Hello,

We supply small household appliances to a large retail chain, which sells them under its own label. Each autumn we talk prices, and each autumn they want to pay less. For next year they ask for a simple round robot vacuum cleaner with two side brushes: one button, no app, no dock. It is for flats with hard floors and thin rugs. We expect to sell 100,000 a year.

It has to go under sofas, so no taller than 90 mm, and no more than 370 mm across, soft brush tips aside. Please keep it under 2.5 kg. It should move at 0.2 m/s or more, run for 1.15 hours on a charge and draw 400 Pa of suction. It must hold at least 0.3 litres of dust, about 100 g, and be emptied without tools. It must get over rug edges and door bars of 8 mm, turn back from furniture without marking it, and not drive off a stair.

It charges overnight from the adapter that we already stock: 19 V, 0.6 A, with a 5.5 x 2.1 mm plug. It has to pass IEC 60335-2-2, and the owner must be able to take the battery out for disposal with an ordinary screwdriver.

Our ceiling is 36 euros ex works, adapter not included. Leave out whatever a hard floor doesn't need.

The maker moulds plastics and assembles small appliances. Its toolroom won't build a mould with more than two slides. The assembly line is all handwork and the staff changes often, so neighbouring plugs that can be swapped will be swapped.

Regards

**Design reasoning**

**What the floor asks for**

I allow 2.0 kg for the robot and 0.1 kg for dust, so it weighs 20.6 N when full. A thin rug may resist with 15% of that, 3.1 N, or 0.05 N m at each of two 64 mm wheels. An 8 mm door bar asks more. A wheel of radius 32 then has to lift its load over an edge 21 mm ahead of its axle: with 7.8 N on the wheel, 0.17 N m.

The price rules out the driven roller that many cleaners have under the mouth. It would need a motor and gearbox of its own, and perhaps 4 W. Without it, the motors take 0.5 A for the fan, 2 x 0.25 for the wheels and 2 x 0.1 for the brushes, which is 13.3 W at 11.1 V, or about 14 W with the electronics. Three 18650 cells hold 11.1 x 1.5 = 16.7 Wh and last 1.19 hours. With a roller that falls to 0.93, and a second row of cells costs another 140 g and more money. So I choose a plain suction mouth with a rubber scraper. Thick carpet will be cleaned less well.

**Where the weight sits**

The bin lies in the middle, between the wheels, with the fan behind it and the battery ahead. A caster carries the nose. The obvious place for the axle is the centre of the circle, so that the robot turns within its own outline. But the owner opens the lid by pressing near the tail, 152.5 mm behind the centre. With a central axle, I estimate the centre of mass only 12 mm ahead of it, and 19.6 x 12 / 152.5 = 1.5 N on the lid would tip the tail down. The lid's push latch needs about 3 N. With the axle 15 mm behind the centre, the arm grows to about 25 mm and the limit to 3.6 N, or 3.5 with a full bin. The price is a wider turn: the nose sweeps a radius of 181 mm instead of 166.

**Wheels that follow the floor**

Each wheel hangs on a trailing gearbox that pivots about its own motor. The wheel can drop 11 mm, so it still presses on the floor when the mouth rests on a door bar. The motor's leads only twist through 12 degrees. Fixed wheels would be cheaper, but with the mouth on a bar, 33.5 mm ahead of the axle, only 19.6 x 8.5 / 33.5 = 5 N would remain on the two together. The springs keep about 4 N on each.

Three spur stages of 12 to 48 teeth give 64:1. A common 370 motor at 1.8 mN m then gives 1.8 x 64 x 0.73 = 0.084 N m, against the 0.05 needed, and 0.4 before the controller cuts off. Two stages would give 0.023, too little for the rug. At 82 rpm the robot moves at 0.27 m/s. At peak torque the last mesh carries 0.4 / 0.0144 = 28 N, about 28 / (4.8 x 0.6 x 0.3) = 32 MPa in the acetal teeth, half of acetal's yield stress of about 65, so enough for short pulls. Acetal and nylon gears alternate.

The suspension spring must not lift the body in normal running. It pushes down with 3.7 N at the tyre, the wheel module's weight adds 0.6 and the rated torque 1.8. That is 6.1 N of the wheel's 7.8, so the body rides on its upper stops.

**Getting over 8 mm**

A 20 mm caster roller would butt against a bar. The caster's cheeks therefore have 30 degree ramps down to 3 mm above the floor: they lift the nose by 5 mm and leave the roller a 3 mm step. The mouth, 6 mm up, has ramps of 25 degrees. The scraper is slit at its corners so that it can fold back.

**Air and dust**

The mouth is 60 x 8 mm. I expect 3.2 litres a second, which rise through it at 6.7 m/s, enough for sand and crumbs. The 58 mm impeller turns at 10,300 rpm, so its rim moves at 31 m/s. The 400 Pa are a third of density times speed squared, a fair demand on backward blades. A 45 mm impeller at that speed would give about 240 Pa. The fan needs 400 x 0.0032 = 1.3 W of air power, and its motor gives 3.2 W. The air leaves through a grille in the floor, which keeps the wall plain but may stir up dust behind the mouth: it blows down at 6 m/s through some 530 mm², so the grille must grow or point to the tail.

The bin holds 0.34 litres ahead of its filter. Its inlet and outlet use up the two slides that the toolroom allows. So I part its outside at a waist 62 mm up and set the catches of the cover just above that line, where they need no slide.

**Brushes, furniture and stairs**

The side brushes reach 38 mm past the wall. Two stages of 10 to 64 teeth turn them at 120 rpm with 0.035 N m, or about 0.5 N at the tips. The drag of the bristles has to be measured.

The front half of the wall is a bumper that slides back 4 mm on two sleeves. It pushes two sprung arms, whose flags enter light barriers. A rubber strip touches first. A blow square on the flank pushes across the slots and may go unnoticed, so the controller must also react to a wheel motor's rising current. Three infrared sensors look down, one at the nose and one 77 mm ahead of each axle end. That leaves 0.28 s before a wheel reaches the edge, but only 0.13 s before the caster's roller does, 36 mm behind the nose sensor. Nothing looks down at the tail, so the controller may only back up over ground just crossed.

**Making 100,000 a year**

At this number steel moulds pay for nearly everything. The housings are ABS, mostly 2 to 2.5 mm thick, with draft on the deep walls. Axles, brush shafts and the caster's stem are cold-headed from wire: turning would waste steel and time on 200,000 axles. Each wheel seat is stepped down to 4.5 mm, so that its knurl passes through a 5 mm bush. Gears, axles, gearbox covers and complete brush drives are the same left and right. Motors, bushes, pins, screws and the lid's latch are catalogue parts.

**Wiring and assembly**

On the board, wheel and brush sockets lie 11 mm apart, so the wheels get a plug series of their own, which doesn't fit the brush sockets. Fan and brush plugs share one pin-out. One trap remains: the left brush must turn the other way, so its lead is crossed at the motor. A running test has to catch a mistake there. Long leads lie in clips on the floor.

Caster, scraper and battery go into the chassis from below, and the brushes click on there last. The rest is built up from above: sensors, brush drives, fan, the panel with switch and socket, wheel modules and their hoods, then the board and the bumper. The upper shell closes it with eight screws from below. No wire leads to the shell. In use, the bin lifts out, the brushes click off and the caster pulls out.

**Check**

- Size: met. 331 mm from the strip at the nose to the tail, and 80 mm high, of 370 and 90 allowed.
- Mass: met by estimate, 2.0 kg of 2.5.
- Speed: met, 0.27 m/s against 0.2.
- Running time: not shown. On paper a new pack lasts 1.19 hours against 1.15, with estimated currents. The margin is thin, so to be tested; above 14.5 W it needs larger cells.
- Suction: not met on paper with air flowing. The 400 Pa above are the fan's, and inlet flap and filter take their share, the flap alone about 50. So the fan must turn faster, which eats into the running time, and then be tested at the mouth.
- Dust: 0.34 litres of room, emptied by hand. The inlet begins only 12.5 mm above the bin's floor, so how full the bin gets before dust blocks it is to be tested; short of 0.3 litres, the inlet must move up.
- 8 mm bars: the torque suffices, 0.17 N m against 0.4. Grip is to be tested: without a run-up the tyres need a friction of 21 / 24 = 0.88. The side brushes' hubs, only 6.5 mm above the floor and 3 at the ends of their soft arms, can catch on a bar behind the caster; they must be raised or get ramps, then be tested.
- Furniture and stairs: to be tested, with the blind spots named above.
- Charging: the socket fits. 1.5 Ah at 0.29 A takes 5.2 hours plus the final taper; to be tested.
- IEC 60335-2-2: to be tested.
- Battery: met, behind a door with two screws.
- Moulds and plugs: met. No mould has more than two slides. On the board, wheel and brush plugs can't be swapped, and all other neighbours differ in series or number of pins.
- Price: not costed, so the 36 euros stay open until parts and moulds are quoted. The plain mouth, brushed motors without encoders and shared left and right parts serve it.

The lid's margin is small too: it trips at about 3 N, and with a full bin the robot rocks at 3.5. The real centre of mass must be measured, and a lighter latch chosen if it lies too far back.

design.py (build123d, millimetres) builds the pieces and their assembly, and ends with product, the parts list, where each made piece names the folder of its shop programs. Its other words: bodies: what moves as one, the first standing still; joins: how the copies of a body hold; joints: a tree, each at 0 in the pose drawn; after: joints that move first; holds_by: the pair that keeps a setting, or hand, or load; stops: copies that meet at the end of a range; couples: gears, screws, belts and cables; followers: pushed along until they touch; rolls: how it runs on the floor; springs: their two ends; cables: drawn only; order: each copy with the way it comes from, and how far; show: about six seconds of the product at work; comes_out: pulls right out; along: threaded on before the wire is fixed; limbs: a latch, tab or flap that bends as part of its piece; yearly: how many are made in a year; spec: the ratings, loads, sizes and flows of such a product; drives: what moves each axis; tools: tool points with their payload. Part 1 of 4:

FILE: design.py
"""Round robot vacuum cleaner with two side brushes. It drives toward -x; its left side is -y."""

import functools
import math

from build123d import *


LEFT, RIGHT = SIDES = (-1, 1)
FAR = 400  # beyond every piece

# Moulding and fastening
WALL, THIN, RIB = 2.5, 2, 1.5  # housings, inner pieces, ribs
DRAFT, LEAST_DRAFT, DEEP_DRAFT = 1, 0.6, 1.5  # degrees
LEAD_IN = 0.4  # chamfer of bores and pilots
PILOT, CLEAR, PILOT_DEPTH = 2.3, 3.2, 9  # for 2.9 tapping screws
SMALL_PILOT, SMALL_CLEAR = 1.65, 2.4  # for 2.2 tapping screws
POST_D, POST_WALL, SOCKET = 6.4, 1.7, 0.8  # screw posts, and how far they enter the ears that they locate
EAR_D = 9.5
PIN_FIT, SHAFT_FIT, HUB_FIT, BUSH_FIT, KNURL_FIT = 0.02, 0.04, 0.05, 0.06, 0.08  # interference of the press fits

# Outer wall, bumper and strip
BODY_R, LOW, TOP, LEAN = 164.5, 19, 80, 2.5
RIM_R, SKIN, EDGE = 160, 2.3, 0.5
GAP_FRONT, GAP_REAR, BUMPER_CORNER, GAP_CORNER = 0, 8.5, 3, 1.5
STRIP_TOP, STRIP_CREST, STRIP_PROUD, STRIP_FOOT, STRIP_ARC = 34.5, 27, 2.2, 0.9, 162.5
FLANGE_R, FLANGE_Z, FLANGE_END = 149, 65, -12  # inner flange of the bumper
TONGUE_X, TONGUE_Y, TONGUE_W, BUMP = -114, 80, 14, 4  # sleeve of each tongue; the bumper's travel
SLEEVE_D, SLEEVE_L, SLEEVE_RIM_D, SLEEVE_RIM, SLIDER = 6, 5.3, 10, 1.4, 5  # sleeve, and the height of what runs on it
LEDGE = (-24, 148)  # posts under the bumper's ends
FLANGE_TOP = FLANGE_Z + WALL
TONGUE_SEAT = FLANGE_TOP - SLIDER - 0.1

# Top plates and button
PLATE_R, SEAM_X, SEAM = 155, -44, 1
DECK, LIP = 74.5, 1.8  # top of the shell under the plates; the plates' rim
DISH_X, DISH_D, DISH_DEPTH = 152.5, 15, 1.2
BUTTON_X, BUTTON, BUTTON_CORNER, BUTTON_BULGE, BUTTON_GAP = -110, 22, 6, 0.9, 0.35
SIGN_R, SIGN_W = 4.5, 1.1  # window of the status lamp
BUTTON_RIM, GUIDE_D, GUIDE_STEM = 1.2, 12, 4
BUTTON_PLAY, CLICK, OVERTRAVEL = 0.4, 0.25, 0.5  # over the switch; the switch's travel; from there to the overload stop
BUTTON_SPRING, BUTTON_SEAT, LAMP_HOLE = (0.6, 11), 70, 8.6  # wire, outside; floor of its well
PANEL_SCREWS, PANEL_SEAT = [(-135, 0), (-90, -102), (-90, 102), *[(-51, y) for y in (-57, -11, 11, 57)]], 69
HINGE_R, HINGE_Y, HINGE_W, HINGE_T, HINGE_PIN, LID_OPEN = 19, 34, 22, 4, 6, 100  # swan necks of the lid
LID_RELIEF = 0.55  # degrees by which the lid's underside clears the deck, so that it can be pressed
PUSH_X, PUSH_BODY, PUSH_RIM, PUSH_TRAVEL = 145, (7, 9, 15), (9, 11, 0.6), 5  # miniature push-push latch: its cut-out and depth, its rim
STRIKE, STRIKE_HEAD, STRIKE_L = (9, 11, 0.8), 3, 5.5  # the latch's strike: foot, arrowhead, length
LID_RIBS = (5, 63, 110)
PLATE_Z, CEILING = TOP - WALL, DECK - WALL
LID_X, PANEL_X = SEAM_X + SEAM / 2, SEAM_X - SEAM / 2
HINGE_X, PRESS = LID_X - HINGE_R, BUTTON_PLAY + CLICK
PUSH_IN = PLATE_Z - STRIKE[2] - DECK - PUSH_RIM[2]
LID_PRESSED = -math.degrees(PUSH_IN / (PUSH_X + STRIKE[0] / 2 - HINGE_X))

# Chassis and upper shell
BELLY, BELLY_R, BRIM_Z, BRIM_R, REAR_BRIM_R = 15, 139, 24.5, 155, 161.3
CHEEK_X, END_WALL = -6, 2.2  # walls behind the bumper's gaps
HOUSING_SCREWS, HOUSING_SEAT, SHAFT_D = [(-103, 31), (-32, 135), (70, 122), (130, 70)], 55, 7  # on each side
DECK_RIBS = (-20, 90)
PORT_ANGLE, PORT_R, PORT_Z, PORT_W, PORT_H, PORT_PITCH = 45, 155.5, 42, 38, 16, 18  # window of switch and charge socket
PORT_PANEL_W, PORT_POST_Z = 48, 50  # their panel, and its posts on the chassis
JACK_D = 8  # 5.5 x 2.1 barrel socket, M8 x 1
CLIPS, CLIP_GAP = [(20, 76.5), (50, 76.5)], 2.7  # on each side
FLOOR, BRIM_TOP = BELLY + WALL, BRIM_Z + WALL

# Wheels: 370 motor, three spur stages, trailing gearbox
AXLE_X, WHEEL_D, TYRE_W, TRACK = 15, 64, 18, 240
HUB_D, HUB_FLANGE, HUB_LIP, TYRE_STRETCH, KEYS, LUGS, LUG_DEPTH, SPOKES = 54, 1.5, 1.2, 0.8, 4, 30, 1.5, 6
WHEEL_MODULE, WHEEL_PINION, WHEEL_TEETH, WHEEL_SHIFT = 0.6, 12, 48, 0.3
ARM_SLOPE, DROP, CASE_Y = 7, 12, 88
CASE_R, CASE_BORE, CASE_H, JOURNAL_D, JOURNAL_L, THRUST = 18.8, 16.3, 18.6, 29, 8, 2.2
PINION_Z, PINION_H = 2.8, 5.5  # heights in the gearbox count from the motor's face
FIRST_GEAR, SECOND_GEAR, OUTPUT_GEAR = (3.5, 3.5, 8.8), (7.8, 4, 10), (12.4, 4.8, 5.9)  # height, face width, length
GEAR_PIN, GEAR_PIN_Z, GEAR_PIN_L, END_PLAY = 2, (-0.8, 1), 20, 0.2
AXLE_D, AXLE_Z, AXLE_L, HUB_GRIP = 4.95, 2.3, 36, 6.5
KNURLED_D, SEAT_CONE = 4.5, 0.5  # seats that pass through a bush: 4.75 over the knurl's crests
BUSH_BORE, BUSH_D, BUSH_L = 5, 9, 5  # sintered bush 5 x 9 x 5
PIVOT_D, PIVOT_L, PIVOT_IN = 4, 12, 15
SPRING_LEVER, SPRING_LUG, SPRING_LUG_T, SPRING_POST_X, WHEEL_SPRING = 27.5, 7, 3, 50, (0.7, 6.5)  # wire, outside
HOOK_EYE, HOOK_HOLE, HOOK_REACH = 4.4, 1.8, 3.2  # eyes of the spring's hooks, and how far they stand from lug and post
WELL_X, WELL_Y, WELL_WALL = (-59, -21, 51), (85.5, 111, 131.5), 2.4
HOOD_TOP, FENDER_R, FENDER_Y, HOOD_SCREWS = 60, 38, 107.8, [(-52, 119), (-12, 77.5), (59, 98)]
WHEEL_CENTRES = WHEEL_MODULE * (WHEEL_PINION + WHEEL_TEETH) / 2
ARM, AXLE_HEIGHT = 3 * WHEEL_CENTRES, WHEEL_D / 2
PIVOT_X = AXLE_X - ARM * math.cos(math.radians(ARM_SLOPE))
PIVOT_Z = AXLE_HEIGHT + ARM * math.sin(math.radians(ARM_SLOPE))
COVER_SCREWS = [(-11, 0), (ARM + 14, -14), (ARM + 14, 14)]
HUB_Z = TRACK / 2 - TYRE_W / 2 - HUB_FLANGE - CASE_Y

# Motors: can, length, screw, shaft's length
MOTOR_370, MOTOR_500, MOTOR_520 = (24.4, 30.8, 3, 10.5), (32, 19.5, 2.5, 10), (33, 22, 2.5, 10)
MOTOR_SHAFT, MOTOR_BOSS, MOTOR_SCREWS, MOTOR_TAG, SIDE_TAGS = 2, 6.3, 17, 2.5, 8

# Side brushes: 500 motor, two spur stages
BRUSH_X, BRUSH_Y, BRUSH_R, ROOT_R, BRUSH_ARMS = -87, 96, 73, 29, 3
TUFT_D, TUFT_TIP, TUFT_SLOPE, TUFT_NECK, ROOT_SECTION = 3.2, (10.5, 5), 15, 3, (6, 5.2)
BRUSH_POSE = {LEFT: 224.5, RIGHT: 144}
TUFT_IN, BRUSH_HUB_D, BRUSH_HUB_Z, BRUSH_HUB_TOP, BRUSH_APEX = 12, 22, 6.5, 14, 13.1
BRUSH_MODULE, BRUSH_PINION, BRUSH_TEETH, BRUSH_SHIFT, BRUSH_SKEW = 0.5, 10, 64, 0.4, 80
BRUSH_CASE_R, BRUSH_NOSE_R, BRUSH_ROOF, BRUSH_SCREWS = 19.8, 14, 29.5, [(-25, 0), (34, -21), (34, 21)]
BRUSH_GEAR, BRUSH_COMPOUND, BRUSH_PIN_Z, BRUSH_PIN_L = (20.2, 3.8, 4.2), (28, 3, 8), 16.6, 16  # height, face width, length
HEXAGON, HEXAGON_Z, GROOVE_D, GROOVE_Z, STUB_D, STUB_TOP = 6, 10, 4.1, (7.9, 9.1), 2.95, 33.2  # brush shaft
FELT_D, NECK_D, TOP_BUSH = 13, 3.8, (3, 6, 4)  # sintered bush 3 x 6 x 4
BRUSH_CENTRES = BRUSH_MODULE * (BRUSH_PINION + BRUSH_TEETH) / 2

# Caster
CASTER_X, TRAIL, ROLLER_D, ROLLER_W, ROLLER_PIN, ROLLER_PIN_L = -116, 5, 20, 12, 3, 18
HOLDER_R, HOLDER_Z, HOLDER_SKIRT, CASTER_ROOF, CASTER_SOCKET = 18.5, 21.5, 13, 30, 42
STEM_D, STEM_Z, STEM_TOP, GRIP_RING, RING_GROOVE = 5, 23.4, 45.5, (4, 1), (42, 43.6)  # O-ring 4 x 1
SKID_Z, SKID_HEEL, SKID_SLOPE = 3, -2, 30  # ramps that lift the robot 7 mm before a 10 mm step meets the roller

# Air path: nozzle, bin, filter, fan
NOZZLE_X, NOZZLE_W, NOZZLE_Z, NOZZLE_ARCH = (-17, -9), 60, 6, 8  # the fan's 3.2 l/s rise through it at 6.7 m/s
NOZZLE_SCREW, NOZZLE_PLATE, NOZZLE_RAMPS, RAMP_SLOPE = (-13, 54), 3, (-15, 15), 25
INLET_Z, INLET_W, OUTLET_Z, OUTLET_W = (32, 46), 54, (57, 65), 76  # ports of the bin
GASKET, GASKET_W, SQUEEZE = 4, 4, 0.3  # soft foam, about 4 kPa when squeezed
SCRAPER_L, SCRAPER_BACK, SCRAPER_FOOT, SCRAPER_T, SCRAPER_Z, SCRAPER_SLIT = 96, 65, 6, 1.5, 0.2, 10  # over its wings, and between them
BIN_X, BIN_W, BIN_CORNER, BIN_WAIST, BIN_RIM, BIN_PLAY = (-5, 69), 134, 6, 62, 70, 0.8  # 0.34 litres ahead of the filter
BIN_KEY_Y, BIN_KEY = -53, (3, 2.4)  # rib that lets the bin in one way only: height, width
GRIP_X, GRIP_WELL, GRIP_BRIDGE = 27, (22, 20, 13), 10  # wells for thumb and finger in the bin's cover
LATCH_W, LATCH_T, LATCH_KNEE, LATCH_FLARE, LATCH_EYE, COVER_SEAL, COVER_BEAM = 16, 1.4, 61, 3.5, (9, 4.5), 2, 8
LATCH_GAP = 0.1  # between the bin's wall and the knee of each latch
FILTER_X, TRAY_T, TRAY_GRID, MESH_T, SEAL_T, SEAL_LAP, FILTER_TAB = 52, 8.5, 1.5, 0.3, 1.5, 0.6, (24, 8, 41)  # tab: width, reach, height
PACK, PACK_BAND, PACK_FIT, PLEATS, PLEAT_T = (123, 46.5, 6.5), 1, 0.2, 40, 0.4  # 220 cm2 of fine filter
FLAP_T, FLAP_LAP, FLAP_WEB, FLAP_SLOT, FLAP_HEAD = 0.1, 3, 4, 5, 10.5
FINGER_W, FINGER_Y, FINGER_Z = 26, 81, 56  # recesses beside the bin, for its latches
FAN_X, FAN_Z, SCROLL_TOP, SCROLL_R, SCROLL_STEP = 119, 42, 55, 36.5, 3
EXHAUST_X, EXHAUST_Y, EXHAUST_SLOTS, FAN_SCREWS = -20, (25, 64), 8, [(0, -47.5), (6, 41.5)]  # from the fan's axis
IMPELLER_D, IMPELLER_Z, IMPELLER_H, BLADES, BLADE_T, BLADE_SWEEP, EYE_D = 58, 46.6, 7.7, 9, 1.3, 50, 27
MOTOR_VENTS, MOTOR_VENT = 7, (20, 2)  # slots in the floor under the fan's motor
SCRAPER_CLAMP, FILTER_T = BELLY - 0.85 * SCRAPER_T, TRAY_T + SEAL_T
BIN_COVER_Z = BIN_RIM + COVER_SEAL * (1 - SQUEEZE)
GASKET_GAP = GASKET * (1 - SQUEEZE)
FAN_MOUTH = BIN_X[1] + GASKET_GAP

# Battery, sensors and boards
BATTERY_X, BATTERY, BATTERY_PLUG, BAY_PLAY, PAD_T, DOOR_SCREW_Y = -62, (56, 70, 19), 8, 0.5, 2, 43  # three 18650 cells
CLIFF_R, CLIFF_ANGLES, CLIFF_SEAT, CLIFF_CUP, CLIFF_WALL = 146.5, (180, 115, 245), 30, (20, 9, 11), 1.2
CLIFF_BOARD, CLIFF_SCREW, CLIFF_FLANGE, BAFFLE = (-20, 17.5, 10), 14, 1.8, (12, 7, 4)  # from, to, width
LEVER_X, LEVER_Y, LEVER_Z, LEVER_T, LEVER_NOSE, LEVER_SEAT = -131, 50, 45, 3, 4, 3  # bumper arms
BUMPER_SPRING, BUMPER_SPRING_L = (0.35, 5), 8.5  # wire, outside; fitted length
BARRIER, BARRIER_Z, BARRIER_BOARD, BARRIER_SCREW, BARRIER_PEG = (-134, 32), 28, (-14, 11, 16), 7.5, -11.5
BARRIER_LEGS, BARRIER_HOLE = (2.54, 10), 0.8  # slotted light barrier ITR9608
PCB, BOARD_Z, BOARD_R, BOARD_REAR, BOARD_W, BOARD_PASS = 1.6, 58, 141, -73, 112, 9
BOARD_SCREWS, TACT_H = [(-117, 46), (-83, 28)], 7  # on each side
BAY_ROOF = FLOOR + BATTERY[2] + PAD_T * (1 - SQUEEZE)

# Connectors
JST = {"XH": (2.5, 6, 6, 7), "PH": (2, 5.9, 5.5, 6), "ZE": (1.5, 6, 5.8, 7.5), "ZH": (1.5, 4.5, 3.7, 6)}  # pitch, width beyond the pins, height, depth
PLUG_OUT, CLIFF_PLUG, BARRIER_PLUG = 2, -14, -7.8  # how far a plug stands out; the sockets on the sensor boards
HANDS = [(LEFT, "left", 1), (RIGHT, "right", 2)]
PLUGS = {  # on the main board: kind, x and y of the mouth, the way it faces
    "battery": ("XH3", BOARD_REAR - 1, -2, 0), "power": ("XH4", BOARD_REAR - 1, 14, 0), "fan": ("PH2", BOARD_REAR - 1, -16, 0), "front cliff": ("PH4", -137.5, -15, 180),
    **{f"{hand} {name}": (kind, x, side * (BOARD_W / 2 - 1), side * 90) for side, hand, _ in HANDS for name, kind, x in (("cliff", "PH4", -105), ("brush", "PH2", -93), ("wheel", "ZE2", -82))},
    **{f"{hand} bumper": ("PH3", -134.5, side * BARRIER[1], 180) for side, hand, _ in HANDS},
}

# Snap-in rocker switch
ROCKER_L = 15  # rim length, in front of the panel
ROCKER_W = 10.5  # rim width
ROCKER_RIM = 1.5  # rim thickness
ROCKER_CUT_L = 13.5  # cut-out length
ROCKER_CUT_W = 8.5  # cut-out width
ROCKER_PANEL_MIN = 0.8  # thinnest panel
ROCKER_PANEL_MAX = 2  # thickest panel
ROCKER_DEPTH = 10.5  # body depth behind the panel's front, without the tabs
ROCKER_TILT = 11  # tilt of the rocker to either side
ROCKER_TAB_W = 2.8  # width of the push-on tabs
ROCKER_TAB_L = 6  # length of the tabs
ROCKER_TABS = [[0, 0], [5, 0]]  # tabs' places, x and y


# ---------------------------------------------------------------- features

CUT, KEEP = Mode.SUBTRACT, Mode.INTERSECT
UPRIGHT = (Align.CENTER, Align.CENTER, Align.MIN)


def tan(degrees):
    return math.tan(math.radians(degrees))


def polar(r, degrees):
    return r * math.cos(math.radians(degrees)), r * math.sin(math.radians(degrees))


def both_sides(points):
    return [(x, side * y) for x, y in points for side in SIDES]


def level(z):
    return Plane.XY.offset(z)


def drafted(sketch, height, angle=DRAFT, mode=Mode.ADD):
    """Extrudes a level sketch up or down, narrowing by the draft angle."""
    solids = []
    for face in sketch.faces():
        solid = Solid.extrude(face, (0, 0, height))
        sides = [f for f in solid.faces() if abs(f.normal_at().Z) < 0.5]
        solids.append(solid.draft(sides, Plane(face.center(), z_dir=(0, 0, height)), angle) if angle else solid)
    add(solids, mode=mode)


def pad(xs, ys, z0, z1, corner=0, angle=DRAFT, mode=Mode.ADD):
    """A rectangle at z0, drafted toward z1."""
    with BuildSketch(level(z0)) as outline:
        with Locations((sum(xs) / 2, sum(ys) / 2)):
            Rectangle(abs(xs[1] - xs[0]), abs(ys[1] - ys[0]))
        if corner:
            fillet(outline.vertices(), corner)
    drafted(outline.sketch, z1 - z0, angle, mode)


def span(width, middle=0):
    return middle - width / 2, middle + width / 2


def grown(limits, by):
    return limits[0] - by, limits[-1] + by


def turned(points, mode=Mode.ADD, rounds=None, arc=360, middle=180):
    """Revolves (r, z) points about z. rounds: {index of a point: radius}."""
    with BuildSketch(Plane.XZ.rotated((0, 0, middle - arc / 2))) as section:
        outline(points, rounds)
    add(revolve(section.sketch, Axis.Z, arc, mode=Mode.PRIVATE), mode=mode)


def outline(points, rounds=None, mode=Mode.ADD):
    """A polygon in the open sketch, with some of its corners rounded."""
    face = Face(Wire.make_polygon(points))
    for index, radius in (rounds or {}).items():
        face = face.fillet_2d(radius, [face.vertices().sort_by_distance((*points[index], 0))[0]])
    add(face if face.normal_at().Z > 0 else -face, mode=mode)


def across(points, ys=(-FAR, FAR), mode=Mode.ADD, rounds=None):
    """Extrudes (x, z) points along y."""
    with BuildSketch(Plane.XZ.offset(-ys[0])) as section:
        outline(points, rounds)
    add(extrude(section.sketch, ys[1] - ys[0], (0, 1, 0), mode=Mode.PRIVATE), mode=mode)


def peg(d, z0, z1, angle=DRAFT, mode=Mode.ADD, tip=0):
    """A round boss of diameter d at z0, drafted toward z1, where it may end in a chamfer."""
    way, r = math.copysign(1, z1 - z0), d / 2 - abs(z1 - z0) * tan(angle)
    end = [(r + tip * tan(angle), z1 - way * tip), (r - tip, z1)] if tip else [(r, z1)]
    turned([(0, z0), (d / 2, z0), *end, (0, z1)], mode)


def bore(d, z0, z1, lead=LEAD_IN, mode=CUT):
    """A straight hole from z0 to z1, with a lead-in at z0."""
    way = math.copysign(1, z1 - z0)
    mouth = [(d / 2 + lead, z0), (d / 2, z0 + way * lead)] if lead else [(d / 2, z0)]
    turned([(0, z0), *mouth, (d / 2, z1), (0, z1)], mode)


def pilot(d, z0, z1, mode=CUT):
    """A deep pilot hole: drafted, with a lead-in at z0."""
    r = d / 2 + 0.04
    turned([(0, z0), (r + 0.3, z0), (r, z0 + math.copysign(0.3, z1 - z0)), (r - abs(z1 - z0) * tan(LEAST_DRAFT), z1), (0, z1)], mode)


def seat(d, z0, z1, grip):
    """A hole that is drafted from its lead-in at z0, and straight over the last stretch, where it grips."""
    start = z1 - math.copysign(grip, z1 - z0)
    r = d / 2 + abs(start - z0) * tan(DRAFT)
    turned([(0, z0), (r + LEAD_IN, z0), (r, z0 + math.copysign(LEAD_IN, z1 - z0)), (d / 2, start), (d / 2, z1), (0, z1)], CUT)


def roll(d, x, z, ys, mode=Mode.ADD):
    """A cylinder along y."""
    with Locations((x, sum(ys) / 2, z)):
        Cylinder(d / 2, abs(ys[1] - ys[0]), rotation=(90, 0, 0), mode=mode)


def stadium(x0, x1, r, z0, z1, angle=DRAFT, mode=Mode.ADD):
    with BuildSketch(level(z0)) as slot:
        with Locations(((x0 + x1) / 2, 0)):
            SlotCenterToCenter(x1 - x0, 2 * r)
    drafted(slot.sketch, z1 - z0, angle, mode)


def ear(screw, root, z0, z1):
    """A screw ear that reaches from root to the screw."""
    way = Vector(*screw) - Vector(*root)
    with Locations(Location(root, math.degrees(math.atan2(way.Y, way.X)))):
        stadium(0, way.length, EAR_D / 2, z0, z1, 0)


def ear_holes(screws, z):
    """Screw holes, each with the recess that takes the top of its post."""
    with Locations(*screws):
        bore(CLEAR, z + 5, z, 0)
        bore(POST_D + 0.3, z - SOCKET, z, 0.3)


def frame(xs, ys, width, thickness):
    """A flat gasket round a window."""
    pad(grown(xs, width), grown(ys, width), 0, thickness, 2, 0)
    pad(xs, ys, 0, thickness, 1, 0, CUT)


def teeth(module, count, shift, z0, z1, gap_first=False):
    """Involute teeth of 20 degrees, with 0.15 module of backlash in each mesh."""
    pitch, pressure = module * count / 2, math.radians(20)
    base, root, tip = pitch * math.cos(pressure), pitch - module * (1.25 - shift), pitch + module * (0.9 + shift)
    involute = lambda a: math.tan(a) - a
    half = lambda r: math.degrees((math.pi / 2 + 2 * shift * math.tan(pressure) - 0.075) / count + involute(pressure) - involute(math.acos(min(base / r, 1))))
    foot, step = max(base, root), 360 / count
    radii, edges = (foot, (foot + tip) / 2, tip), []
    for k in range(count):
        at = (k + 0.5 * gap_first) * step
        rising, falling = ([polar(r, at + way * half(r)) for r in radii] for way in (-1, 1))
        edges += [Edge.make_three_point_arc(*rising), Edge.make_line(rising[-1], falling[-1]), Edge.make_three_point_arc(*falling[::-1])]
        gap = [polar(root, at + half(foot)), polar(root, at + step - half(foot))]
        gap = [falling[0], *gap, polar(foot, at + step - half(foot))] if foot > root else gap
        edges += [Edge.make_line(a, b) for a, b in zip(gap, gap[1:])]
    with BuildSketch(level(z0)) as wheel:
        add(Face(Wire(edges)))
    extrude(wheel.sketch, z1 - z0)


def wall_r(z):
    return BODY_R - (z - LOW) * tan(LEAN)


def leaning(x, z, angle, way):
    """The (x, z) outline of all that lies ahead of (way -1) or behind (way 1) a drafted face through x, z."""
    return [(x - z * tan(angle), 0), (x + (2 * TOP - z) * tan(angle), 2 * TOP), (way * FAR, 2 * TOP), (way * FAR, 0)]


def bin_front(z):
    return BIN_X[0] + (BIN_WAIST - z) * tan(DEEP_DRAFT)


# ---------------------------------------------------------------- places

def gearbox_place(side):
    return Location(Plane((PIVOT_X, side * CASE_Y, PIVOT_Z), x_dir=Vector(1, 0, 0).rotate(Axis.Y, ARM_SLOPE), z_dir=(0, side, 0)))


def brush_drive_place(side):
    return Location((BRUSH_X, side * BRUSH_Y), -side * BRUSH_SKEW)


def cliff_place(angle):
    return Location(polar(CLIFF_R, angle), angle + (90 if angle > 180 else -90))


def spot(place, x=0, y=0, z=0):
    return tuple((place * Pos(x, y, z)).position)


PORT = Rot(0, 0, PORT_ANGLE) * Location(Plane((PORT_R, 0, PORT_Z), x_dir=(0, 1, 0), z_dir=(1, 0, 0)))
OVER = Rot(180, 0, 0)
BRUSH_MOTOR = Pos(2 * BRUSH_CENTRES, 0, BRUSH_ROOF + THIN) * OVER
SPRING_EYE = spot(gearbox_place(RIGHT), HOOK_REACH, -SPRING_LEVER, SPRING_LUG_T / 2)
HOOD_EYE_X = SPRING_POST_X - HOOK_REACH
BRUSH_POSTS = [spot(brush_drive_place(side), *screw)[:2] for side in SIDES for screw in BRUSH_SCREWS]
FAN_POSTS = [(FAN_X + x, y) for x, y in FAN_SCREWS]
EXHAUST = (-SCROLL_R - 2 * SCROLL_STEP, EXHAUST_X)


# ---------------------------------------------------------------- bumper

def make_bumper():
    with BuildPart() as bumper:
        turned([(BODY_R, LOW), (wall_r(TOP), TOP), (RIM_R, TOP), (RIM_R - 0.2, FLANGE_TOP), (wall_r(FLANGE_Z) - SKIN, FLANGE_Z), (BODY_R - SKIN, LOW)], rounds={1: EDGE, 2: EDGE})
        across([(-FAR, LOW), (GAP_FRONT + 0.3, LOW), (GAP_FRONT - 0.4, TOP), (-FAR, TOP)], mode=KEEP, rounds={1: BUMPER_CORNER, 2: 1})
        with BuildSketch(level(FLANGE_Z)):  # flange and tongues
            Circle(RIM_R + 0.8)
            Circle(FLANGE_R, mode=CUT)
            with Locations(*both_sides([(TONGUE_X - FAR / 8, TONGUE_Y)])):
                SlotCenterToCenter(FAR / 4, TONGUE_W)
            Circle(RIM_R + 0.8, mode=KEEP)
            with Locations((FLANGE_END, 0)):
                Rectangle(FAR, FAR, align=(Align.MAX, Align.CENTER), mode=KEEP)
        extrude(amount=WALL)
        with Locations(*both_sides([(TONGUE_X, TONGUE_Y)])):  # slots, whose ends are the stops
            stadium(-BUMP, 0, SLEEVE_RIM_D / 2, FLANGE_Z, FLANGE_TOP - SLIDER, 0)
            stadium(0.2 - BUMP, -0.2, SLEEVE_D / 2 + 0.2, FLANGE_Z, FLANGE_TOP, 0, CUT)
            stadium(0.2 - BUMP, -0.2, SLEEVE_D / 2 + 0.2, FLANGE_Z, FLANGE_TOP - SLIDER, 0, CUT)
        with BuildPart():  # ribs that push the arms
            for side in SIDES:
                pad((-BODY_R, LEVER_X - LEVER_NOSE + (FLANGE_Z - LEVER_Z - LEVER_T / 2) * tan(LEAST_DRAFT)), span(THIN, side * TONGUE_Y), FLANGE_Z, LEVER_Z - 6, 0, LEAST_DRAFT)
            peg(2 * BODY_R - SKIN, LOW, TOP, LEAN, KEEP)
    return bumper.part


def make_bumper_strip():
    """A proud band over a flat apron."""
    with BuildPart() as strip:
        foot, step = LOW + EDGE, STRIP_CREST - 0.2
        turned([(wall_r(foot), foot), (wall_r(foot) + STRIP_FOOT, foot), (wall_r(foot) + STRIP_FOOT + 0.1, step), (wall_r(STRIP_CREST) + STRIP_PROUD, STRIP_CREST),
                (wall_r(STRIP_TOP) + STRIP_PROUD, STRIP_TOP), (wall_r(STRIP_TOP), STRIP_TOP)], rounds={4: 0.8}, arc=STRIP_ARC)
    return strip.part


# ---------------------------------------------------------------- upper shell

def bin_well(wall, z0, mode):
    more = BIN_PLAY + wall
    pad(grown(BIN_X, more), grown(span(BIN_W), more), DECK, z0, BIN_CORNER + more, DEEP_DRAFT, mode)
    pad((BIN_X[1] - 3, BIN_X[1] + BIN_KEY[0] + more), grown(span(BIN_KEY[1] + 1, BIN_KEY_Y), more), DECK, z0, 1, LEAST_DRAFT, mode)  # groove of the bin's key


def finger_recesses(wall, mode):
    for side in SIDES:
        pad(grown(span(FINGER_W, sum(BIN_X) / 2), wall), (side * (BIN_W / 2 - 8), side * (FINGER_Y + wall)), DECK, FINGER_Z - wall, 4 + wall, 6, mode)


def hinge_pockets(wall, mode):
    for side in SIDES:
        reach = HINGE_R + HINGE_T + 1
        pad(grown((HINGE_X - HINGE_T - 0.6, HINGE_X + reach), wall), grown(span(HINGE_W + 2 * THIN + 0.8, side * HINGE_Y), wall), DECK, DECK - reach - wall, 1 + wall, DRAFT, mode)


@functools.cache
def shell_room():
    """What lies under and inside the upper shell. All that hangs from the deck is cut out of it"""
    with BuildPart() as room:
        turned([(0, LOW), (BODY_R - SKIN, LOW), (wall_r(CEILING) - SKIN, CEILING), (0, CEILING)])
        across(leaning(GAP_REAR + END_WALL, LOW, LEAST_DRAFT, 1), mode=KEEP)
        turned([(0, LOW), (REAR_BRIM_R, LOW), (BRIM_R + 0.6, BRIM_TOP), (BRIM_R - THIN, BRIM_TOP), (BRIM_R - THIN - 0.8, CEILING), (0, CEILING)])
        across([(-FAR, LOW), (GAP_REAR, LOW), (GAP_REAR + (BRIM_TOP - LOW) * tan(LEAST_DRAFT), BRIM_TOP), (CHEEK_X + 0.8, BRIM_TOP), (CHEEK_X, CEILING), (-FAR, CEILING)])
        bin_well(THIN, LOW, CUT)
        finger_recesses(THIN, CUT)
        pad((BIN_X[0] - 8, BIN_X[0] + 8), span(NOZZLE_W + 9), LOW, INLET_Z[1] + GASKET_W + 1.5)  # notch for the nozzle duct
        pad((BIN_X[1] - 8, BIN_X[1] + 8), span(OUTLET_W + 2 * GASKET_W + 6), LOW, OUTLET_Z[1] + GASKET_W + 1)  # notch for the fan's mouth
        bin_well(0, LOW, CUT)
        hinge_pockets(THIN, CUT)
        for side in SIDES:
            pad(span(HINGE_T + 4, HINGE_X), span(HINGE_W + 2 * HINGE_PIN + 4, side * HINGE_Y), CEILING, CEILING - 1.8, 1, 0, CUT)
        with Locations(*PANEL_SCREWS):
            peg(POST_D + 5, CEILING, PANEL_SEAT - WALL, mode=CUT)
        with Locations(*both_sides(HOUSING_SCREWS)):
            peg(POST_D + 0.4, CEILING, HOUSING_SEAT, LEAST_DRAFT, CUT, LEAD_IN)
            pilot(PILOT, HOUSING_SEAT, CEILING - 0.5, Mode.ADD)
        with Locations(*both_sides([LEDGE])):  # keep the bumper's ends down
            pad(span(8), span(THIN), CEILING, FLANGE_TOP + 0.3, mode=CUT)
            pad(span(THIN), span(8), CEILING, FLANGE_TOP + 0.3, mode=CUT)
        pad(span(RIB, DECK_RIBS[0]), span(2 * FINGER_Y), CEILING, CEILING - 6, mode=CUT)
        for side in SIDES:
            pad(span(RIB, DECK_RIBS[1]), (side * (OUTLET_W / 2 + 10), side * HOUSING_SCREWS[2][1] * 0.8), CEILING, CEILING - 6, mode=CUT)
        with Locations((BUTTON_X, 0)):  # well of the button's spring
            peg(BUTTON_SPRING[1] + 1 + 2 * THIN, CEILING, BUTTON_SEAT - THIN, mode=CUT)
    return room.part


def port_window():
    """The window in the right rear wall, behind which switch and socket stand on the chassis"""
    with BuildPart() as port:
        with Locations(PORT):
            pad(span(PORT_W), span(PORT_H), 0, 40, 3, -DRAFT)
        peg(2 * (BODY_R - SKIN), LOW, TOP, LEAN, CUT)
    return port.part


def make_upper_shell():
    with BuildPart() as shell:
        turned([(0, LOW), (BODY_R, LOW), (wall_r(TOP), TOP), (RIM_R, TOP), (RIM_R - 0.2, DECK), (0, DECK)], rounds={2: EDGE, 3: EDGE, 4: 1})
        across([(GAP_REAR, LOW), (GAP_REAR + (TOP - LOW) * tan(LEAST_DRAFT), TOP), (FAR, TOP), (FAR, LOW)], mode=KEEP, rounds={1: GAP_CORNER})
        peg(2 * BRIM_R + 0.6, BRIM_TOP, DECK)  # deck, and the cheeks behind the gaps
        bin_well(THIN, LOW, Mode.ADD)
        with Locations((BUTTON_X, 0)):  # overload stops, near the button's middle so that it clicks when tilted too; until they are met, the board gives
            for side in SIDES:
                pad(span(GUIDE_D / 2), span(RIB, side * (GUIDE_D / 2 + 1)), DECK, PLATE_Z - BUTTON_RIM - PRESS - OVERTRAVEL, 0, 0)
        add(shell_room(), mode=CUT)
        bin_well(0, LOW, CUT)
        finger_recesses(0, CUT)
        hinge_pockets(0, CUT)
        for side in SIDES:  # cradles of the lid's pins
            roll(HINGE_T + 0.3, HINGE_X, DECK, span(HINGE_W + 2 * HINGE_PIN + 1, side * HINGE_Y), CUT)
        with Locations(*PANEL_SCREWS):
            peg(POST_D + 0.8, DECK, PANEL_SEAT, 2, CUT)
            bore(CLEAR, PANEL_SEAT, PANEL_SEAT - WALL, 0)
        with Locations((BUTTON_X, 0)):  # the lamp shines through
            peg(BUTTON_SPRING[1] + 1, DECK, BUTTON_SEAT, 3, CUT)
            bore(LAMP_HOLE, BUTTON_SEAT, BUTTON_SEAT - THIN, 0)
        with Locations((PUSH_X, 0)):  # the latch snaps in here
            pad(span(PUSH_BODY[0]), span(PUSH_BODY[1]), DECK, CEILING, 0, 0, CUT)
        add(port_window(), mode=CUT)
    return shell.part


def make_port_panel():
    """Carries switch and charge socket, so that no wire leads to the shell. It stands in two grooves of the chassis, and the deck keeps it down"""
    with BuildPart() as panel:
        pad(span(PORT_PANEL_W), (BRIM_TOP - PORT_Z, CEILING - 0.2 - PORT_Z), -THIN, 0, 1, 0)
        pad(grown(span(PORT_W), RIB), grown(span(PORT_H), RIB), 0, BODY_R - PORT_R, 3 + RIB)  # collar behind the shell's window
        pad(span(PORT_W), span(PORT_H), 0, BODY_R - PORT_R, 3, -DRAFT, CUT)
        with Locations(PORT.inverse()):
            peg(2 * (BODY_R - SKIN - 0.3), LOW, TOP, LEAN, KEEP)
        pad(span(ROCKER_CUT_L + 0.2, -PORT_PITCH / 2), span(ROCKER_CUT_W), 0, -THIN, 0, 0, CUT)
        with Locations((PORT_PITCH / 2, 0)):
            bore(JACK_D + 0.2, 0, -THIN, 0.3)
    return panel.part


# ---------------------------------------------------------------- top plates and button

def top_plate(edge_x, way):
    """The part of the round top that lies ahead of or behind edge_x, with rounded upper edges."""
    with BuildPart() as plate:
        with BuildSketch(level(DECK)) as shape:
            Circle(PLATE_R)
            with Locations((edge_x + way * FAR / 2, 0)):
                Rectangle(FAR, FAR, mode=KEEP)
        drafted(shape.sketch, TOP - DECK)
        fillet(plate.edges().group_by(Axis.Z)[-1], 0.4)
    return plate.part


def plate_hollow(edge_x, way):
    with BuildSketch(level(DECK)) as shape:
        Circle(PLATE_R - LIP)
        with Locations((edge_x + way * (FAR / 2 + LIP), 0)):
            Rectangle(FAR, FAR, mode=KEEP)
    drafted(shape.sketch, PLATE_Z - DECK)


def button_shape(more, z0, z1, angle=0, mode=Mode.ADD):
    """The button's square with bulging sides and round corners."""
    side = BUTTON / 2 + more
    corners = [(side - BUTTON_BULGE * 2) * Vector(x, y) for x, y in ((1, -1), (1, 1), (-1, 1), (-1, -1))]
    with BuildSketch(level(z0)) as shape:
        with BuildLine():
            for k in range(4):
                ThreePointArc(corners[k], polar(side, 90 * k), corners[(k + 1) % 4])
        make_face()
        fillet(shape.vertices(), BUTTON_CORNER + more)
    drafted(shape.sketch, z1 - z0, angle, mode)


def panel_room():
    """The front panel's underside"""
    with BuildPart() as room:
        plate_hollow(PANEL_X, -1)
        slope = LID_OPEN + LEAST_DRAFT - 90  # the open lid's swan necks lie against this ramp
        for side in SIDES:
            across([(HINGE_X, DECK), (LID_X, DECK), (LID_X, DECK + HINGE_R * tan(slope))], span(HINGE_W + 1.5, side * HINGE_Y))
            for end in SIDES:  # caps of the lid's pins
                ys = span(WALL, side * HINGE_Y + end * (HINGE_W / 2 + HINGE_PIN - 2))
                pad(span(HINGE_T + 5, HINGE_X), ys, PLATE_Z, DECK, 0, DRAFT, CUT)
            roll(HINGE_T + 0.3, HINGE_X, DECK, span(HINGE_W + 2 * HINGE_PIN + 1, side * HINGE_Y))
            pad((BUTTON_X - 25, HINGE_X - 10), span(RIB, side * HINGE_Y), PLATE_Z, DECK, mode=CUT)
    return room.part


def make_front_panel():
    with BuildPart() as panel:
        add(top_plate(PANEL_X, -1))
        add(panel_room(), mode=CUT)
        with Locations(*PANEL_SCREWS):
            peg(POST_D + 0.3, PLATE_Z, PANEL_SEAT, tip=LEAD_IN)
            bore(PILOT, PANEL_SEAT, PLATE_Z)
        with Locations((BUTTON_X, 0)):
            button_shape(BUTTON_GAP, PLATE_Z, TOP, mode=CUT)
    return panel.part


def relief(x):
    return (x - HINGE_X) * tan(LID_RELIEF)


def lid_room():
    """The lid's ribbed underside"""
    with BuildPart() as room:
        plate_hollow(LID_X, 1)
        for x in LID_RIBS:
            pad(span(RIB, x), span(2 * math.sqrt((PLATE_R - 1) ** 2 - x ** 2)), PLATE_Z, DECK + 0.5, mode=CUT)
        for side in SIDES:
            pad((LID_X, math.sqrt((PLATE_R - 1) ** 2 - HINGE_Y ** 2)), span(RIB, side * HINGE_Y), PLATE_Z, DECK + 0.5, mode=CUT)
        across([(LID_X, DECK), (FAR, DECK), (FAR, DECK + relief(FAR)), (LID_X, DECK + relief(LID_X))])
    return room.part


def swan_neck(inside=False):
    """One hinge lug about its pin, or the room within its curve"""
    outer = HINGE_R + HINGE_T
    lean = lambda depth: depth * tan(LEAST_DRAFT)
    with BuildPart() as neck:
        with BuildSketch(Plane.XZ):
            Circle(HINGE_R if inside else outer)
            x = 0 if inside else -HINGE_T
            outline([(x, 0), (x + lean(2 * outer), -2 * outer), (FAR, -2 * outer), (FAR, 0)], mode=KEEP)
        extrude(amount=HINGE_W, both=True)
        pad(span(FAR), span(HINGE_W), 0, -outer - 1, 0, DRAFT, KEEP)
        if not inside:
            pad((0.5 - HINGE_T, HINGE_T / 2), span(HINGE_W + 2 * THIN), 0, -HINGE_T)  # cheeks that carry the pins
            add(swan_neck(inside=True), mode=CUT)
            pad((HINGE_R, outer), span(HINGE_W), 0, PLATE_Z - DECK)
            for side in SIDES:
                roll(HINGE_T, 0, 0, (side * HINGE_W / 2, side * (HINGE_W / 2 + HINGE_PIN)))
    return neck.part


def make_lid():
    with BuildPart() as lid:
        add(top_plate(LID_X, 1))
        add(lid_room(), mode=CUT)
        ball = (DISH_D ** 2 / 4 + DISH_DEPTH ** 2) / (2 * DISH_DEPTH)
        with Locations((DISH_X, 0, TOP - DISH_DEPTH + ball)):  # the finger presses here to free the latch
            Sphere(ball, rotation=(90, 0, 0), mode=CUT)
        with Locations(*[(HINGE_X, side * HINGE_Y, DECK) for side in SIDES]):
            add(swan_neck())
        for x in LID_RIBS[:2]:  # keep the bin down
            for side in SIDES:
                with Locations((x, side * HINGE_Y)):
                    peg(3, PLATE_Z, BIN_COVER_Z + THIN + relief(x) + 0.1)
    return lid.part


def lamp_sign(more, z0, z1, mode=Mode.ADD):
    """An open ring and a bar: the window of the status lamp."""
    with BuildSketch(level(z0)) as sign:
        SlotArc(CenterArc((0, 0), SIGN_R - SIGN_W / 2, 222, 276, mode=Mode.PRIVATE), SIGN_W + 2 * more)
        with Locations((-SIGN_R * 0.6, 0)):
            SlotOverall(SIGN_R + 2 * more, SIGN_W + 2 * more)
    drafted(sign.sketch, z1 - z0, 0, mode)


def make_button():
    with BuildPart() as button:
        button_shape(0, PLATE_Z, TOP)
        fillet(button.edges().group_by(Axis.Z)[-1], 0.4)
        button_shape(1.5, PLATE_Z - BUTTON_RIM, PLATE_Z)
        button_shape(-1.5, PLATE_Z - BUTTON_RIM, TOP - THIN, mode=CUT)
        peg(GUIDE_D + 3, TOP - THIN, PLATE_Z - BUTTON_RIM, 0)  # seat of the light guide
        bore(GUIDE_D, PLATE_Z - BUTTON_RIM, TOP - THIN, 0.3)
        lamp_sign(0.05, TOP - THIN, TOP, CUT)
    return button.part


def make_light_guide():
    with BuildPart() as guide:
        peg(GUIDE_D - 0.1, TOP - THIN, TOP - 2 * THIN, 0)
        peg(GUIDE_STEM, TOP - 2 * THIN, BOARD_Z + PCB + TACT_H + BUTTON_PLAY)
        lamp_sign(0, TOP - THIN, TOP)
    return guide.part


BUTTON_SPRING_L = TOP - 2 * THIN - BUTTON_SEAT


def make_button_spring():
    """Holds the button up, clear of its switch"""
    return coil(*BUTTON_SPRING, BUTTON_SPRING_L)


# ---------------------------------------------------------------- side brushes

def tuft_place(arm):
    """Where a tuft leaves its arm, from the apex of the cone that the tufts lie on."""
    return Rot(0, 0, 360 / BRUSH_ARMS * arm) * Rot(0, TUFT_SLOPE, 0) * Pos(ROOT_R, 0, 0)


def make_bristle_tuft():
    """Straight as moulded in, when it reaches 8 mm below the floor. It is drawn as the floor bends it, with its outer 17 mm lying flat."""
    (wide, high), length = TUFT_TIP, BRUSH_R - ROOT_R + 1
    start, drop = polar(ROOT_R + TUFT_NECK, TUFT_SLOPE)
    lift = BRUSH_APEX - drop - TUFT_D / 2  # of its underside, where it begins to bend
    bend, on_floor = 3 * lift / tan(TUFT_SLOPE), tuft_place(0).inverse() * Pos(0, 0, -BRUSH_APEX)
    with BuildPart() as tuft:
        with BuildSketch(Plane.YZ.offset(TUFT_NECK)):
            Ellipse(TUFT_D / 2, TUFT_D / 2)
        for k in range(1, 6):
            run, w, h = (BRUSH_R - start) * k / 5, TUFT_D + (wide - TUFT_D) * k / 5, TUFT_D + (high - TUFT_D) * k / 5
            left = max(0, 1 - run / bend)
            with BuildSketch(Plane(on_floor * Pos(start + run, 0, h / 2 + lift * left ** 3) * Rot(0, TUFT_SLOPE * left ** 2, 0) * Plane.YZ.location)):
                Ellipse(w / 2, h / 2)
        loft()
        with BuildSketch(Plane.YZ.offset(-TUFT_IN)):
            Circle(TUFT_D / 2)
        extrude(amount=TUFT_IN + TUFT_NECK)
        with BuildSketch(Plane.XY):  # the bristles part toward their tips
            for k in range(-3, 4):
                y = k * wide / 8
                outline([(length * 0.4, y * 0.5), (length + 1, y - 0.12), (length + 1, y + 0.12)])
        extrude(amount=length, both=True, mode=CUT)
    return tuft.part


def make_brush_hub():
    bottom, top = BRUSH_HUB_Z - BRUSH_APEX, BRUSH_HUB_TOP - BRUSH_APEX
    with BuildPart() as hub:
        with Locations(*[tuft_place(arm) for arm in range(BRUSH_ARMS)]):
            with BuildPart(mode=Mode.PRIVATE) as root:
                with BuildSketch(Plane.YZ):
                    RectangleRounded(*ROOT_SECTION, 1.2)
                extrude(amount=BRUSH_HUB_D / 2 - ROOT_R - 1.5)
            add(root.part)
            with Locations((-TUFT_IN / 2, 0, 0)):  # the tuft is moulded in
                Cylinder(TUFT_D / 2, TUFT_IN, rotation=(0, 90, 0), mode=CUT)
        end, drop = polar(ROOT_R, TUFT_SLOPE)
        turned([(end, -drop), (end - 0.3, top), (end + 5, top), (end + 5, -drop)], CUT)  # draft of the arms' ends
        turned([(0, bottom), (BRUSH_HUB_D / 2 - 0.4, bottom), (BRUSH_HUB_D / 2, -BRUSH_HUB_D / 2 * tan(TUFT_SLOPE)), (BRUSH_HUB_D / 2 - 0.2, top), (0, top)], rounds={1: 2})
        pad(span(FAR), span(FAR), top, top + 5, 0, 0, CUT)
        turned([(HEXAGON - 1.3, bottom), (BRUSH_HUB_D / 2 - 2.8, bottom), (BRUSH_HUB_D / 2 - 3, top - WALL), (HEXAGON - 1.1, top - WALL)], CUT)
        low, high = (z - BRUSH_APEX for z in GROOVE_Z)  # a bead clicks into the shaft's groove
        r = AXLE_D / 2 + 0.05
        turned([(0, bottom), (r, bottom), (r, low + 0.1), (GROOVE_D / 2 + 0.05, low + 0.2), (GROOVE_D / 2 + 0.05, high - 0.5), (r, high - 0.05), (r, top), (0, top)], CUT)
        with BuildSketch(level(HEXAGON_Z - BRUSH_APEX)):
            RegularPolygon(HEXAGON / 2 + 0.05, 6, major_radius=False)
        extrude(amount=10, mode=CUT)
        bore(HEXAGON, top, top - 0.7, 0.6)
    return hub.part


def make_brush_shaft():
    """Hexagon and snap groove for the brush, a thinner, knurled seat for the gear, and a neck that keeps the upper bush in its seat"""
    r, shoulder = AXLE_D / 2, BRUSH_GEAR[0] + BRUSH_GEAR[2]
    with BuildPart() as shaft:
        turned([(0, BRUSH_HUB_Z), (r - 0.6, BRUSH_HUB_Z), (r, BRUSH_HUB_Z + 0.6), (r, GROOVE_Z[0]), (GROOVE_D / 2, GROOVE_Z[0]), (GROOVE_D / 2, GROOVE_Z[1]), (r, GROOVE_Z[1]),
                (r, BRUSH_GEAR[0] - SEAT_CONE), (KNURLED_D / 2, BRUSH_GEAR[0]), (KNURLED_D / 2, shoulder - 0.4), (NECK_D / 2, shoulder + 0.4), (NECK_D / 2, BRUSH_ROOF - 0.7), (STUB_D / 2, BRUSH_ROOF - 0.1),
                (STUB_D / 2, STUB_TOP - 0.3), (STUB_D / 2 - 0.3, STUB_TOP), (0, STUB_TOP)])
        with BuildSketch(level(HEXAGON_Z)):
            RegularPolygon(HEXAGON / 2, 6, major_radius=False)
        extrude(amount=BRUSH_HUB_TOP - HEXAGON_Z)
    return shaft.part


def make_felt_washer():
    """Keeps hair out of the bush"""
    with BuildPart() as washer:
        Cylinder(FELT_D / 2, BELLY - BRUSH_HUB_TOP, align=UPRIGHT)
        Hole(BUSH_BORE / 2 + 0.1)
    return washer.part


def brush_case_shape(more, z0, z1, angle, mode=Mode.ADD):
    stadium(0, BRUSH_CENTRES, BRUSH_CASE_R + more, z0, z1, angle, mode)
    stadium(BRUSH_CENTRES, 2 * BRUSH_CENTRES, BRUSH_NOSE_R + more, z0, z1, angle, mode)


def make_brush_base():
    """Floor of the brush gearbox; its two bosses locate it in the chassis"""
    top = FLOOR + THIN
    with BuildPart() as base:
        brush_case_shape(-0.2, FLOOR, top, 0)
        brush_case_shape(-1.9, top, top + 1.5, 0)  # lip that keeps the grease in
        brush_case_shape(-2.9, top, top + 1.5, 0, CUT)
        peg(BUSH_D + 4, BELLY, BELLY + BUSH_L, 0)
        peg(BUSH_D - BUSH_FIT, FLOOR, BELLY, 0, CUT)
        bore(BUSH_D - BUSH_FIT, BELLY + BUSH_L, FLOOR)
        with Locations((BRUSH_CENTRES, 0)):
            peg(5, BRUSH_COMPOUND[0] - BRUSH_COMPOUND[2] - END_PLAY, BELLY + 0.4, 0, tip=0.3)
            bore(GEAR_PIN - PIN_FIT, BRUSH_COMPOUND[0] - BRUSH_COMPOUND[2] - END_PLAY, BRUSH_PIN_Z, 0.3)
    return base.part


def motor_holes(motor, z):
    bore(MOTOR_BOSS + 0.1, z, z + THIN, 0.3)
    with Locations(*both_sides([(0, MOTOR_SCREWS / 2)])):
        bore(motor[2] + 0.3, z, z + THIN, 0)

def make_brush_case():
    """Upper half of the brush gearbox, which carries the motor"""
    top = BRUSH_ROOF + THIN
    with BuildPart() as case:
        brush_case_shape(0, BRUSH_ROOF, top, 0)
        for x, y in BRUSH_SCREWS:
            ear((x, y), (x, y / 2) if y else (-BRUSH_CASE_R + 2, 0), BRUSH_ROOF, top)
            with Locations((x, y)):
                peg(EAR_D - 0.6, BRUSH_ROOF, BRUSH_ROOF - SOCKET, 0)
        ear_holes(BRUSH_SCREWS, BRUSH_ROOF)
        brush_case_shape(0, BRUSH_ROOF, FLOOR + THIN, LEAST_DRAFT)
        brush_case_shape(-1.8, FLOOR + THIN, BRUSH_ROOF, LEAST_DRAFT, CUT)
        peg(TOP_BUSH[1] + 2 * THIN, top, BRUSH_ROOF + TOP_BUSH[2] + RIB)  # seat of the shaft's upper bush
        seat(TOP_BUSH[1] - BUSH_FIT, BRUSH_ROOF, BRUSH_ROOF + TOP_BUSH[2], 2.9)
        with Locations((BRUSH_CENTRES, 0)):
            peg(4.6, BRUSH_COMPOUND[0] + END_PLAY, BRUSH_PIN_Z + BRUSH_PIN_L + 1.4, 0)
            bore(GEAR_PIN + 0.05, BRUSH_COMPOUND[0] + END_PLAY, BRUSH_PIN_Z + BRUSH_PIN_L + 0.2, 0.3)
        with Locations(BRUSH_MOTOR):
            motor_holes(MOTOR_500, 0)
    return case.part


# ---------------------------------------------------------------- gears

def gear(module, count, shift, width, length, hole, pinion=0):
    """A webbed wheel with a hub or a pinion on it."""
    rim = module * (count / 2 - 1.25 - shift) - 1.8
    hub = module * (pinion / 2 + 1.2) + 0.3 if pinion else hole / 2 + THIN
    with BuildPart() as wheel:
        teeth(module, count, -shift, 0, width, gap_first=True)
        turned([(hub, width), (hub, THIN), (rim, THIN), (rim, width)], CUT)
        if pinion:
            teeth(module, pinion, shift, width, length)
        else:
            peg(2 * hub, width, length, 0)
        bore(hole, length, 0, 0.3)
    return wheel.part


def motor_pinion(module, count, shift):
    with BuildPart() as pinion:
        teeth(module, count, shift, 0, PINION_H)
        bore(MOTOR_SHAFT - SHAFT_FIT, PINION_H, 0, 0.25)
    return pinion.part


def make_wheel_pinion():
    return motor_pinion(WHEEL_MODULE, WHEEL_PINION, WHEEL_SHIFT)


def make_first_gear():
    return gear(WHEEL_MODULE, WHEEL_TEETH, WHEEL_SHIFT, *FIRST_GEAR[1:], GEAR_PIN + 0.12, WHEEL_PINION)


def make_second_gear():
    return gear(WHEEL_MODULE, WHEEL_TEETH, WHEEL_SHIFT, *SECOND_GEAR[1:], GEAR_PIN + 0.12, WHEEL_PINION)


def make_output_gear():
    return gear(WHEEL_MODULE, WHEEL_TEETH, WHEEL_SHIFT, *OUTPUT_GEAR[1:], AXLE_D - KNURL_FIT)


def make_brush_pinion():
    return motor_pinion(BRUSH_MODULE, BRUSH_PINION, BRUSH_SHIFT)


def make_brush_idler():
    return gear(BRUSH_MODULE, BRUSH_TEETH, BRUSH_SHIFT, *BRUSH_COMPOUND[1:], GEAR_PIN + 0.12, BRUSH_PINION)


def make_brush_gear():
    return gear(BRUSH_MODULE, BRUSH_TEETH, BRUSH_SHIFT, *BRUSH_GEAR[1:], KNURLED_D - KNURL_FIT)


# ---------------------------------------------------------------- wheel modules

def gearbox_case(side):
    """Origin on the motor's face and the pivot; x runs to the axle, z toward the wheel."""
    with BuildPart() as case:
        stadium(0, ARM, CASE_R, 0, CASE_H)
        with Locations(*COVER_SCREWS[1:]):
            peg(5.2, 0, CASE_H, LEAST_DRAFT)
        stadium(0, ARM, CASE_BORE, THIN, CASE_H, -DRAFT, CUT)
        with Locations(COVER_SCREWS[0]):
            peg(4.8, THIN, CASE_H, LEAST_DRAFT)
        with Locations(*COVER_SCREWS):
            pilot(SMALL_PILOT, CASE_H, CASE_H - PILOT_DEPTH + 0.5)
            peg(2.4, 0, CASE_H - PILOT_DEPTH - 1.5, mode=CUT)
        with BuildSketch():  # lug of the spring
            with Locations((0, CASE_BORE + 1)):
                Rectangle(SPRING_LUG, SPRING_LEVER - CASE_BORE - 1, align=(Align.CENTER, Align.MIN))
            with Locations((0, SPRING_LEVER)):
                Circle(SPRING_LUG / 2)
            with Locations((HOOK_REACH, SPRING_LEVER)):
                Circle(HOOK_EYE / 2)
                Circle(HOOK_HOLE / 2, mode=CUT)
        extrude(amount=SPRING_LUG_T)
        journal, bore_r = JOURNAL_D / 2, MOTOR_370[0] / 2 + 0.2  # the sleeve round the motor turns in the chassis
        turned([(bore_r, 0), (journal + 1.5, 0), (journal + 1.5, -THRUST), (journal, -THRUST), (journal - 0.07, -JOURNAL_L), (bore_r + 0.1, -JOURNAL_L)])
        motor_holes(MOTOR_370, 0)
        for k, (z, _, _) in enumerate((FIRST_GEAR, SECOND_GEAR)):
            with Locations(((k + 1) * WHEEL_CENTRES, 0)):
                peg(5, THIN, z - END_PLAY)
                if GEAR_PIN_Z[k] < 1:
                    peg(5, 0, -THIN, 0)
                bore(GEAR_PIN - PIN_FIT, z - END_PLAY, GEAR_PIN_Z[k], 0.3)
        with Locations((ARM, 0)):
            peg(BUSH_D + 4, THIN, THIN + BUSH_L)
            seat(BUSH_D - BUSH_FIT, THIN + BUSH_L, THIN, 2.9)
        if side == RIGHT:
            mirror(about=Plane.XZ, mode=Mode.REPLACE)
    return case.part


def make_left_gearbox_case():
    return gearbox_case(LEFT)


def make_right_gearbox_case():
    return gearbox_case(RIGHT)


def make_gearbox_cover():
    top, inner = CASE_H + THIN, CASE_BORE + (CASE_H - THIN) * tan(DRAFT)
    with BuildPart() as cover:
        stadium(0, ARM, CASE_R - 0.3, CASE_H, top, 0)
        with Locations(*COVER_SCREWS[1:]):
            peg(5.6, CASE_H, top, 0)
        stadium(0, ARM, inner - 0.1, CASE_H, CASE_H - 1.5, 0)  # lip that locates it and keeps the grease in
        stadium(0, ARM, inner - 1.1, CASE_H, CASE_H - 1.5, 0, CUT)
        with Locations(*COVER_SCREWS):
            bore(SMALL_CLEAR, CASE_H, top, 0)
        peg(PIVOT_D + 4, CASE_H, PIVOT_IN - 1.5)
        peg(PIVOT_D + 4, top, WELL_Y[1] - CASE_Y - 0.3, 0)
        seat(PIVOT_D - SHAFT_FIT, WELL_Y[1] - CASE_Y - 0.3, PIVOT_IN, 5)
        for k, (z, _, length) in enumerate((FIRST_GEAR, SECOND_GEAR)):
            with Locations(((k + 1) * WHEEL_CENTRES, 0)):
                end = GEAR_PIN_Z[k] + GEAR_PIN_L + END_PLAY
                peg(5, CASE_H, z + length + END_PLAY)
                if end + 1.2 > top:
                    peg(5, top, end + 1.2, 0)
                bore(GEAR_PIN + 0.05, z + length + END_PLAY, end, 0.3)
        with Locations((ARM, 0)):
            peg(BUSH_D + 4, top, CASE_H + BUSH_L + 1.4)
            seat(BUSH_D - BUSH_FIT, CASE_H, CASE_H + BUSH_L, 2.9)
            bore(BUSH_BORE + 1, CASE_H + BUSH_L, CASE_H + BUSH_L + 1.4, 0)
    return cover.part


def make_axle():
    """Knurled under the gear, which lies between the bushes, and on the thinner seat of the wheel."""
    r, seat_r, seat_z = AXLE_D / 2, KNURLED_D / 2, AXLE_L - HUB_GRIP
    with BuildPart() as axle:
        turned([(0, 0), (r - 0.5, 0), (r, 0.5), (r, seat_z - SEAT_CONE), (seat_r, seat_z), (seat_r, AXLE_L - 0.5), (seat_r - 0.5, AXLE_L), (0, AXLE_L)])
    return axle.part


def wheel_keys(more, z0, z1, mode=Mode.ADD):
    with PolarLocations(HUB_D / 2, KEYS):
        pad(span(2 + 2 * more), span(3 + 2 * more), z0, z1, 0, 0, mode)


def make_wheel_hub():
    """The tyre lies between a flange and a lip."""
    width, end = HUB_FLANGE + TYRE_W, AXLE_Z + AXLE_L - HUB_Z
    r, web = HUB_D / 2, width - THIN
    with BuildPart() as hub:
        turned([(r - THIN + 0.1, 0), (r + 1.5, 0), (r + 1.5, HUB_FLANGE - 0.2), (r, HUB_FLANGE), (r, width - HUB_FLANGE), (r + HUB_LIP, width - HUB_FLANGE + 0.2), (r + HUB_LIP, width),
                (r - 3, width), (r - 4, width - 0.6), (4, width - 0.6), (3, width), (0, width), (0, web - 0.6), (r - THIN - 0.1, web - 0.6)], rounds={6: 0.6})
        wheel_keys(0, HUB_FLANGE - 0.3, width - HUB_FLANGE + 0.3)
        with PolarLocations(0, SPOKES):
            pad((KNURLED_D / 2 + 1, r - 1), span(RIB), web, end - HUB_GRIP + 0.5, 0, LEAST_DRAFT)
        peg(KNURLED_D + 5, web, end - HUB_GRIP, LEAST_DRAFT)
        bore(KNURLED_D - HUB_FIT, end - HUB_GRIP, end)
    return hub.part


def make_tyre():
    """Two staggered rows of lugs; it is stretched over the hub's lip and onto its keys."""
    with BuildPart() as tyre:
        for row in (0, 1):
            with BuildSketch(level(row * TYRE_W / 2)):
                Circle(WHEEL_D / 2)
                with PolarLocations(WHEEL_D / 2, LUGS, start_angle=row * 180 / LUGS):
                    Rectangle(2 * LUG_DEPTH, 2.2, mode=CUT)
            extrude(amount=TYRE_W / 2)
        peg(HUB_D - TYRE_STRETCH, 0, TYRE_W, 0, CUT)
        peg(HUB_D + 2 * HUB_LIP, TYRE_W, TYRE_W - HUB_FLANGE, 0, CUT)
        wheel_keys(0.1, 0, TYRE_W, CUT)
    return tyre.part


def hood_body(wall, side):
    """The wheel hood's outside (wall 0), or the room in it."""
    more = WELL_WALL - wall
    with BuildPart() as body:
        pad((WELL_X[1] - more, WELL_X[2] + more), (side * (FENDER_Y - THIN + wall), side * (WELL_Y[2] + more)), PIVOT_Z, TOP, 0, DEEP_DRAFT)
        roll(2 * (FENDER_R - wall), AXLE_X, AXLE_HEIGHT, span(FAR), KEEP)
        pad(grown(WELL_X, more), (side * (WELL_Y[0] - more), side * (WELL_Y[1] + more)), PIVOT_Z, HOOD_TOP - wall, 1 + more, DEEP_DRAFT)
    return body.part


def pivot_cradles(side, mode):
    roll(JOURNAL_D + 0.3, PIVOT_X, PIVOT_Z, (side * (WELL_Y[0] - WELL_WALL - 1), side * (WELL_Y[0] + 1.5)), mode)
    roll(PIVOT_D + 0.2, PIVOT_X, PIVOT_Z, (side * (WELL_Y[1] - 0.5), side * (WELL_Y[1] + WELL_WALL + 1)), mode)
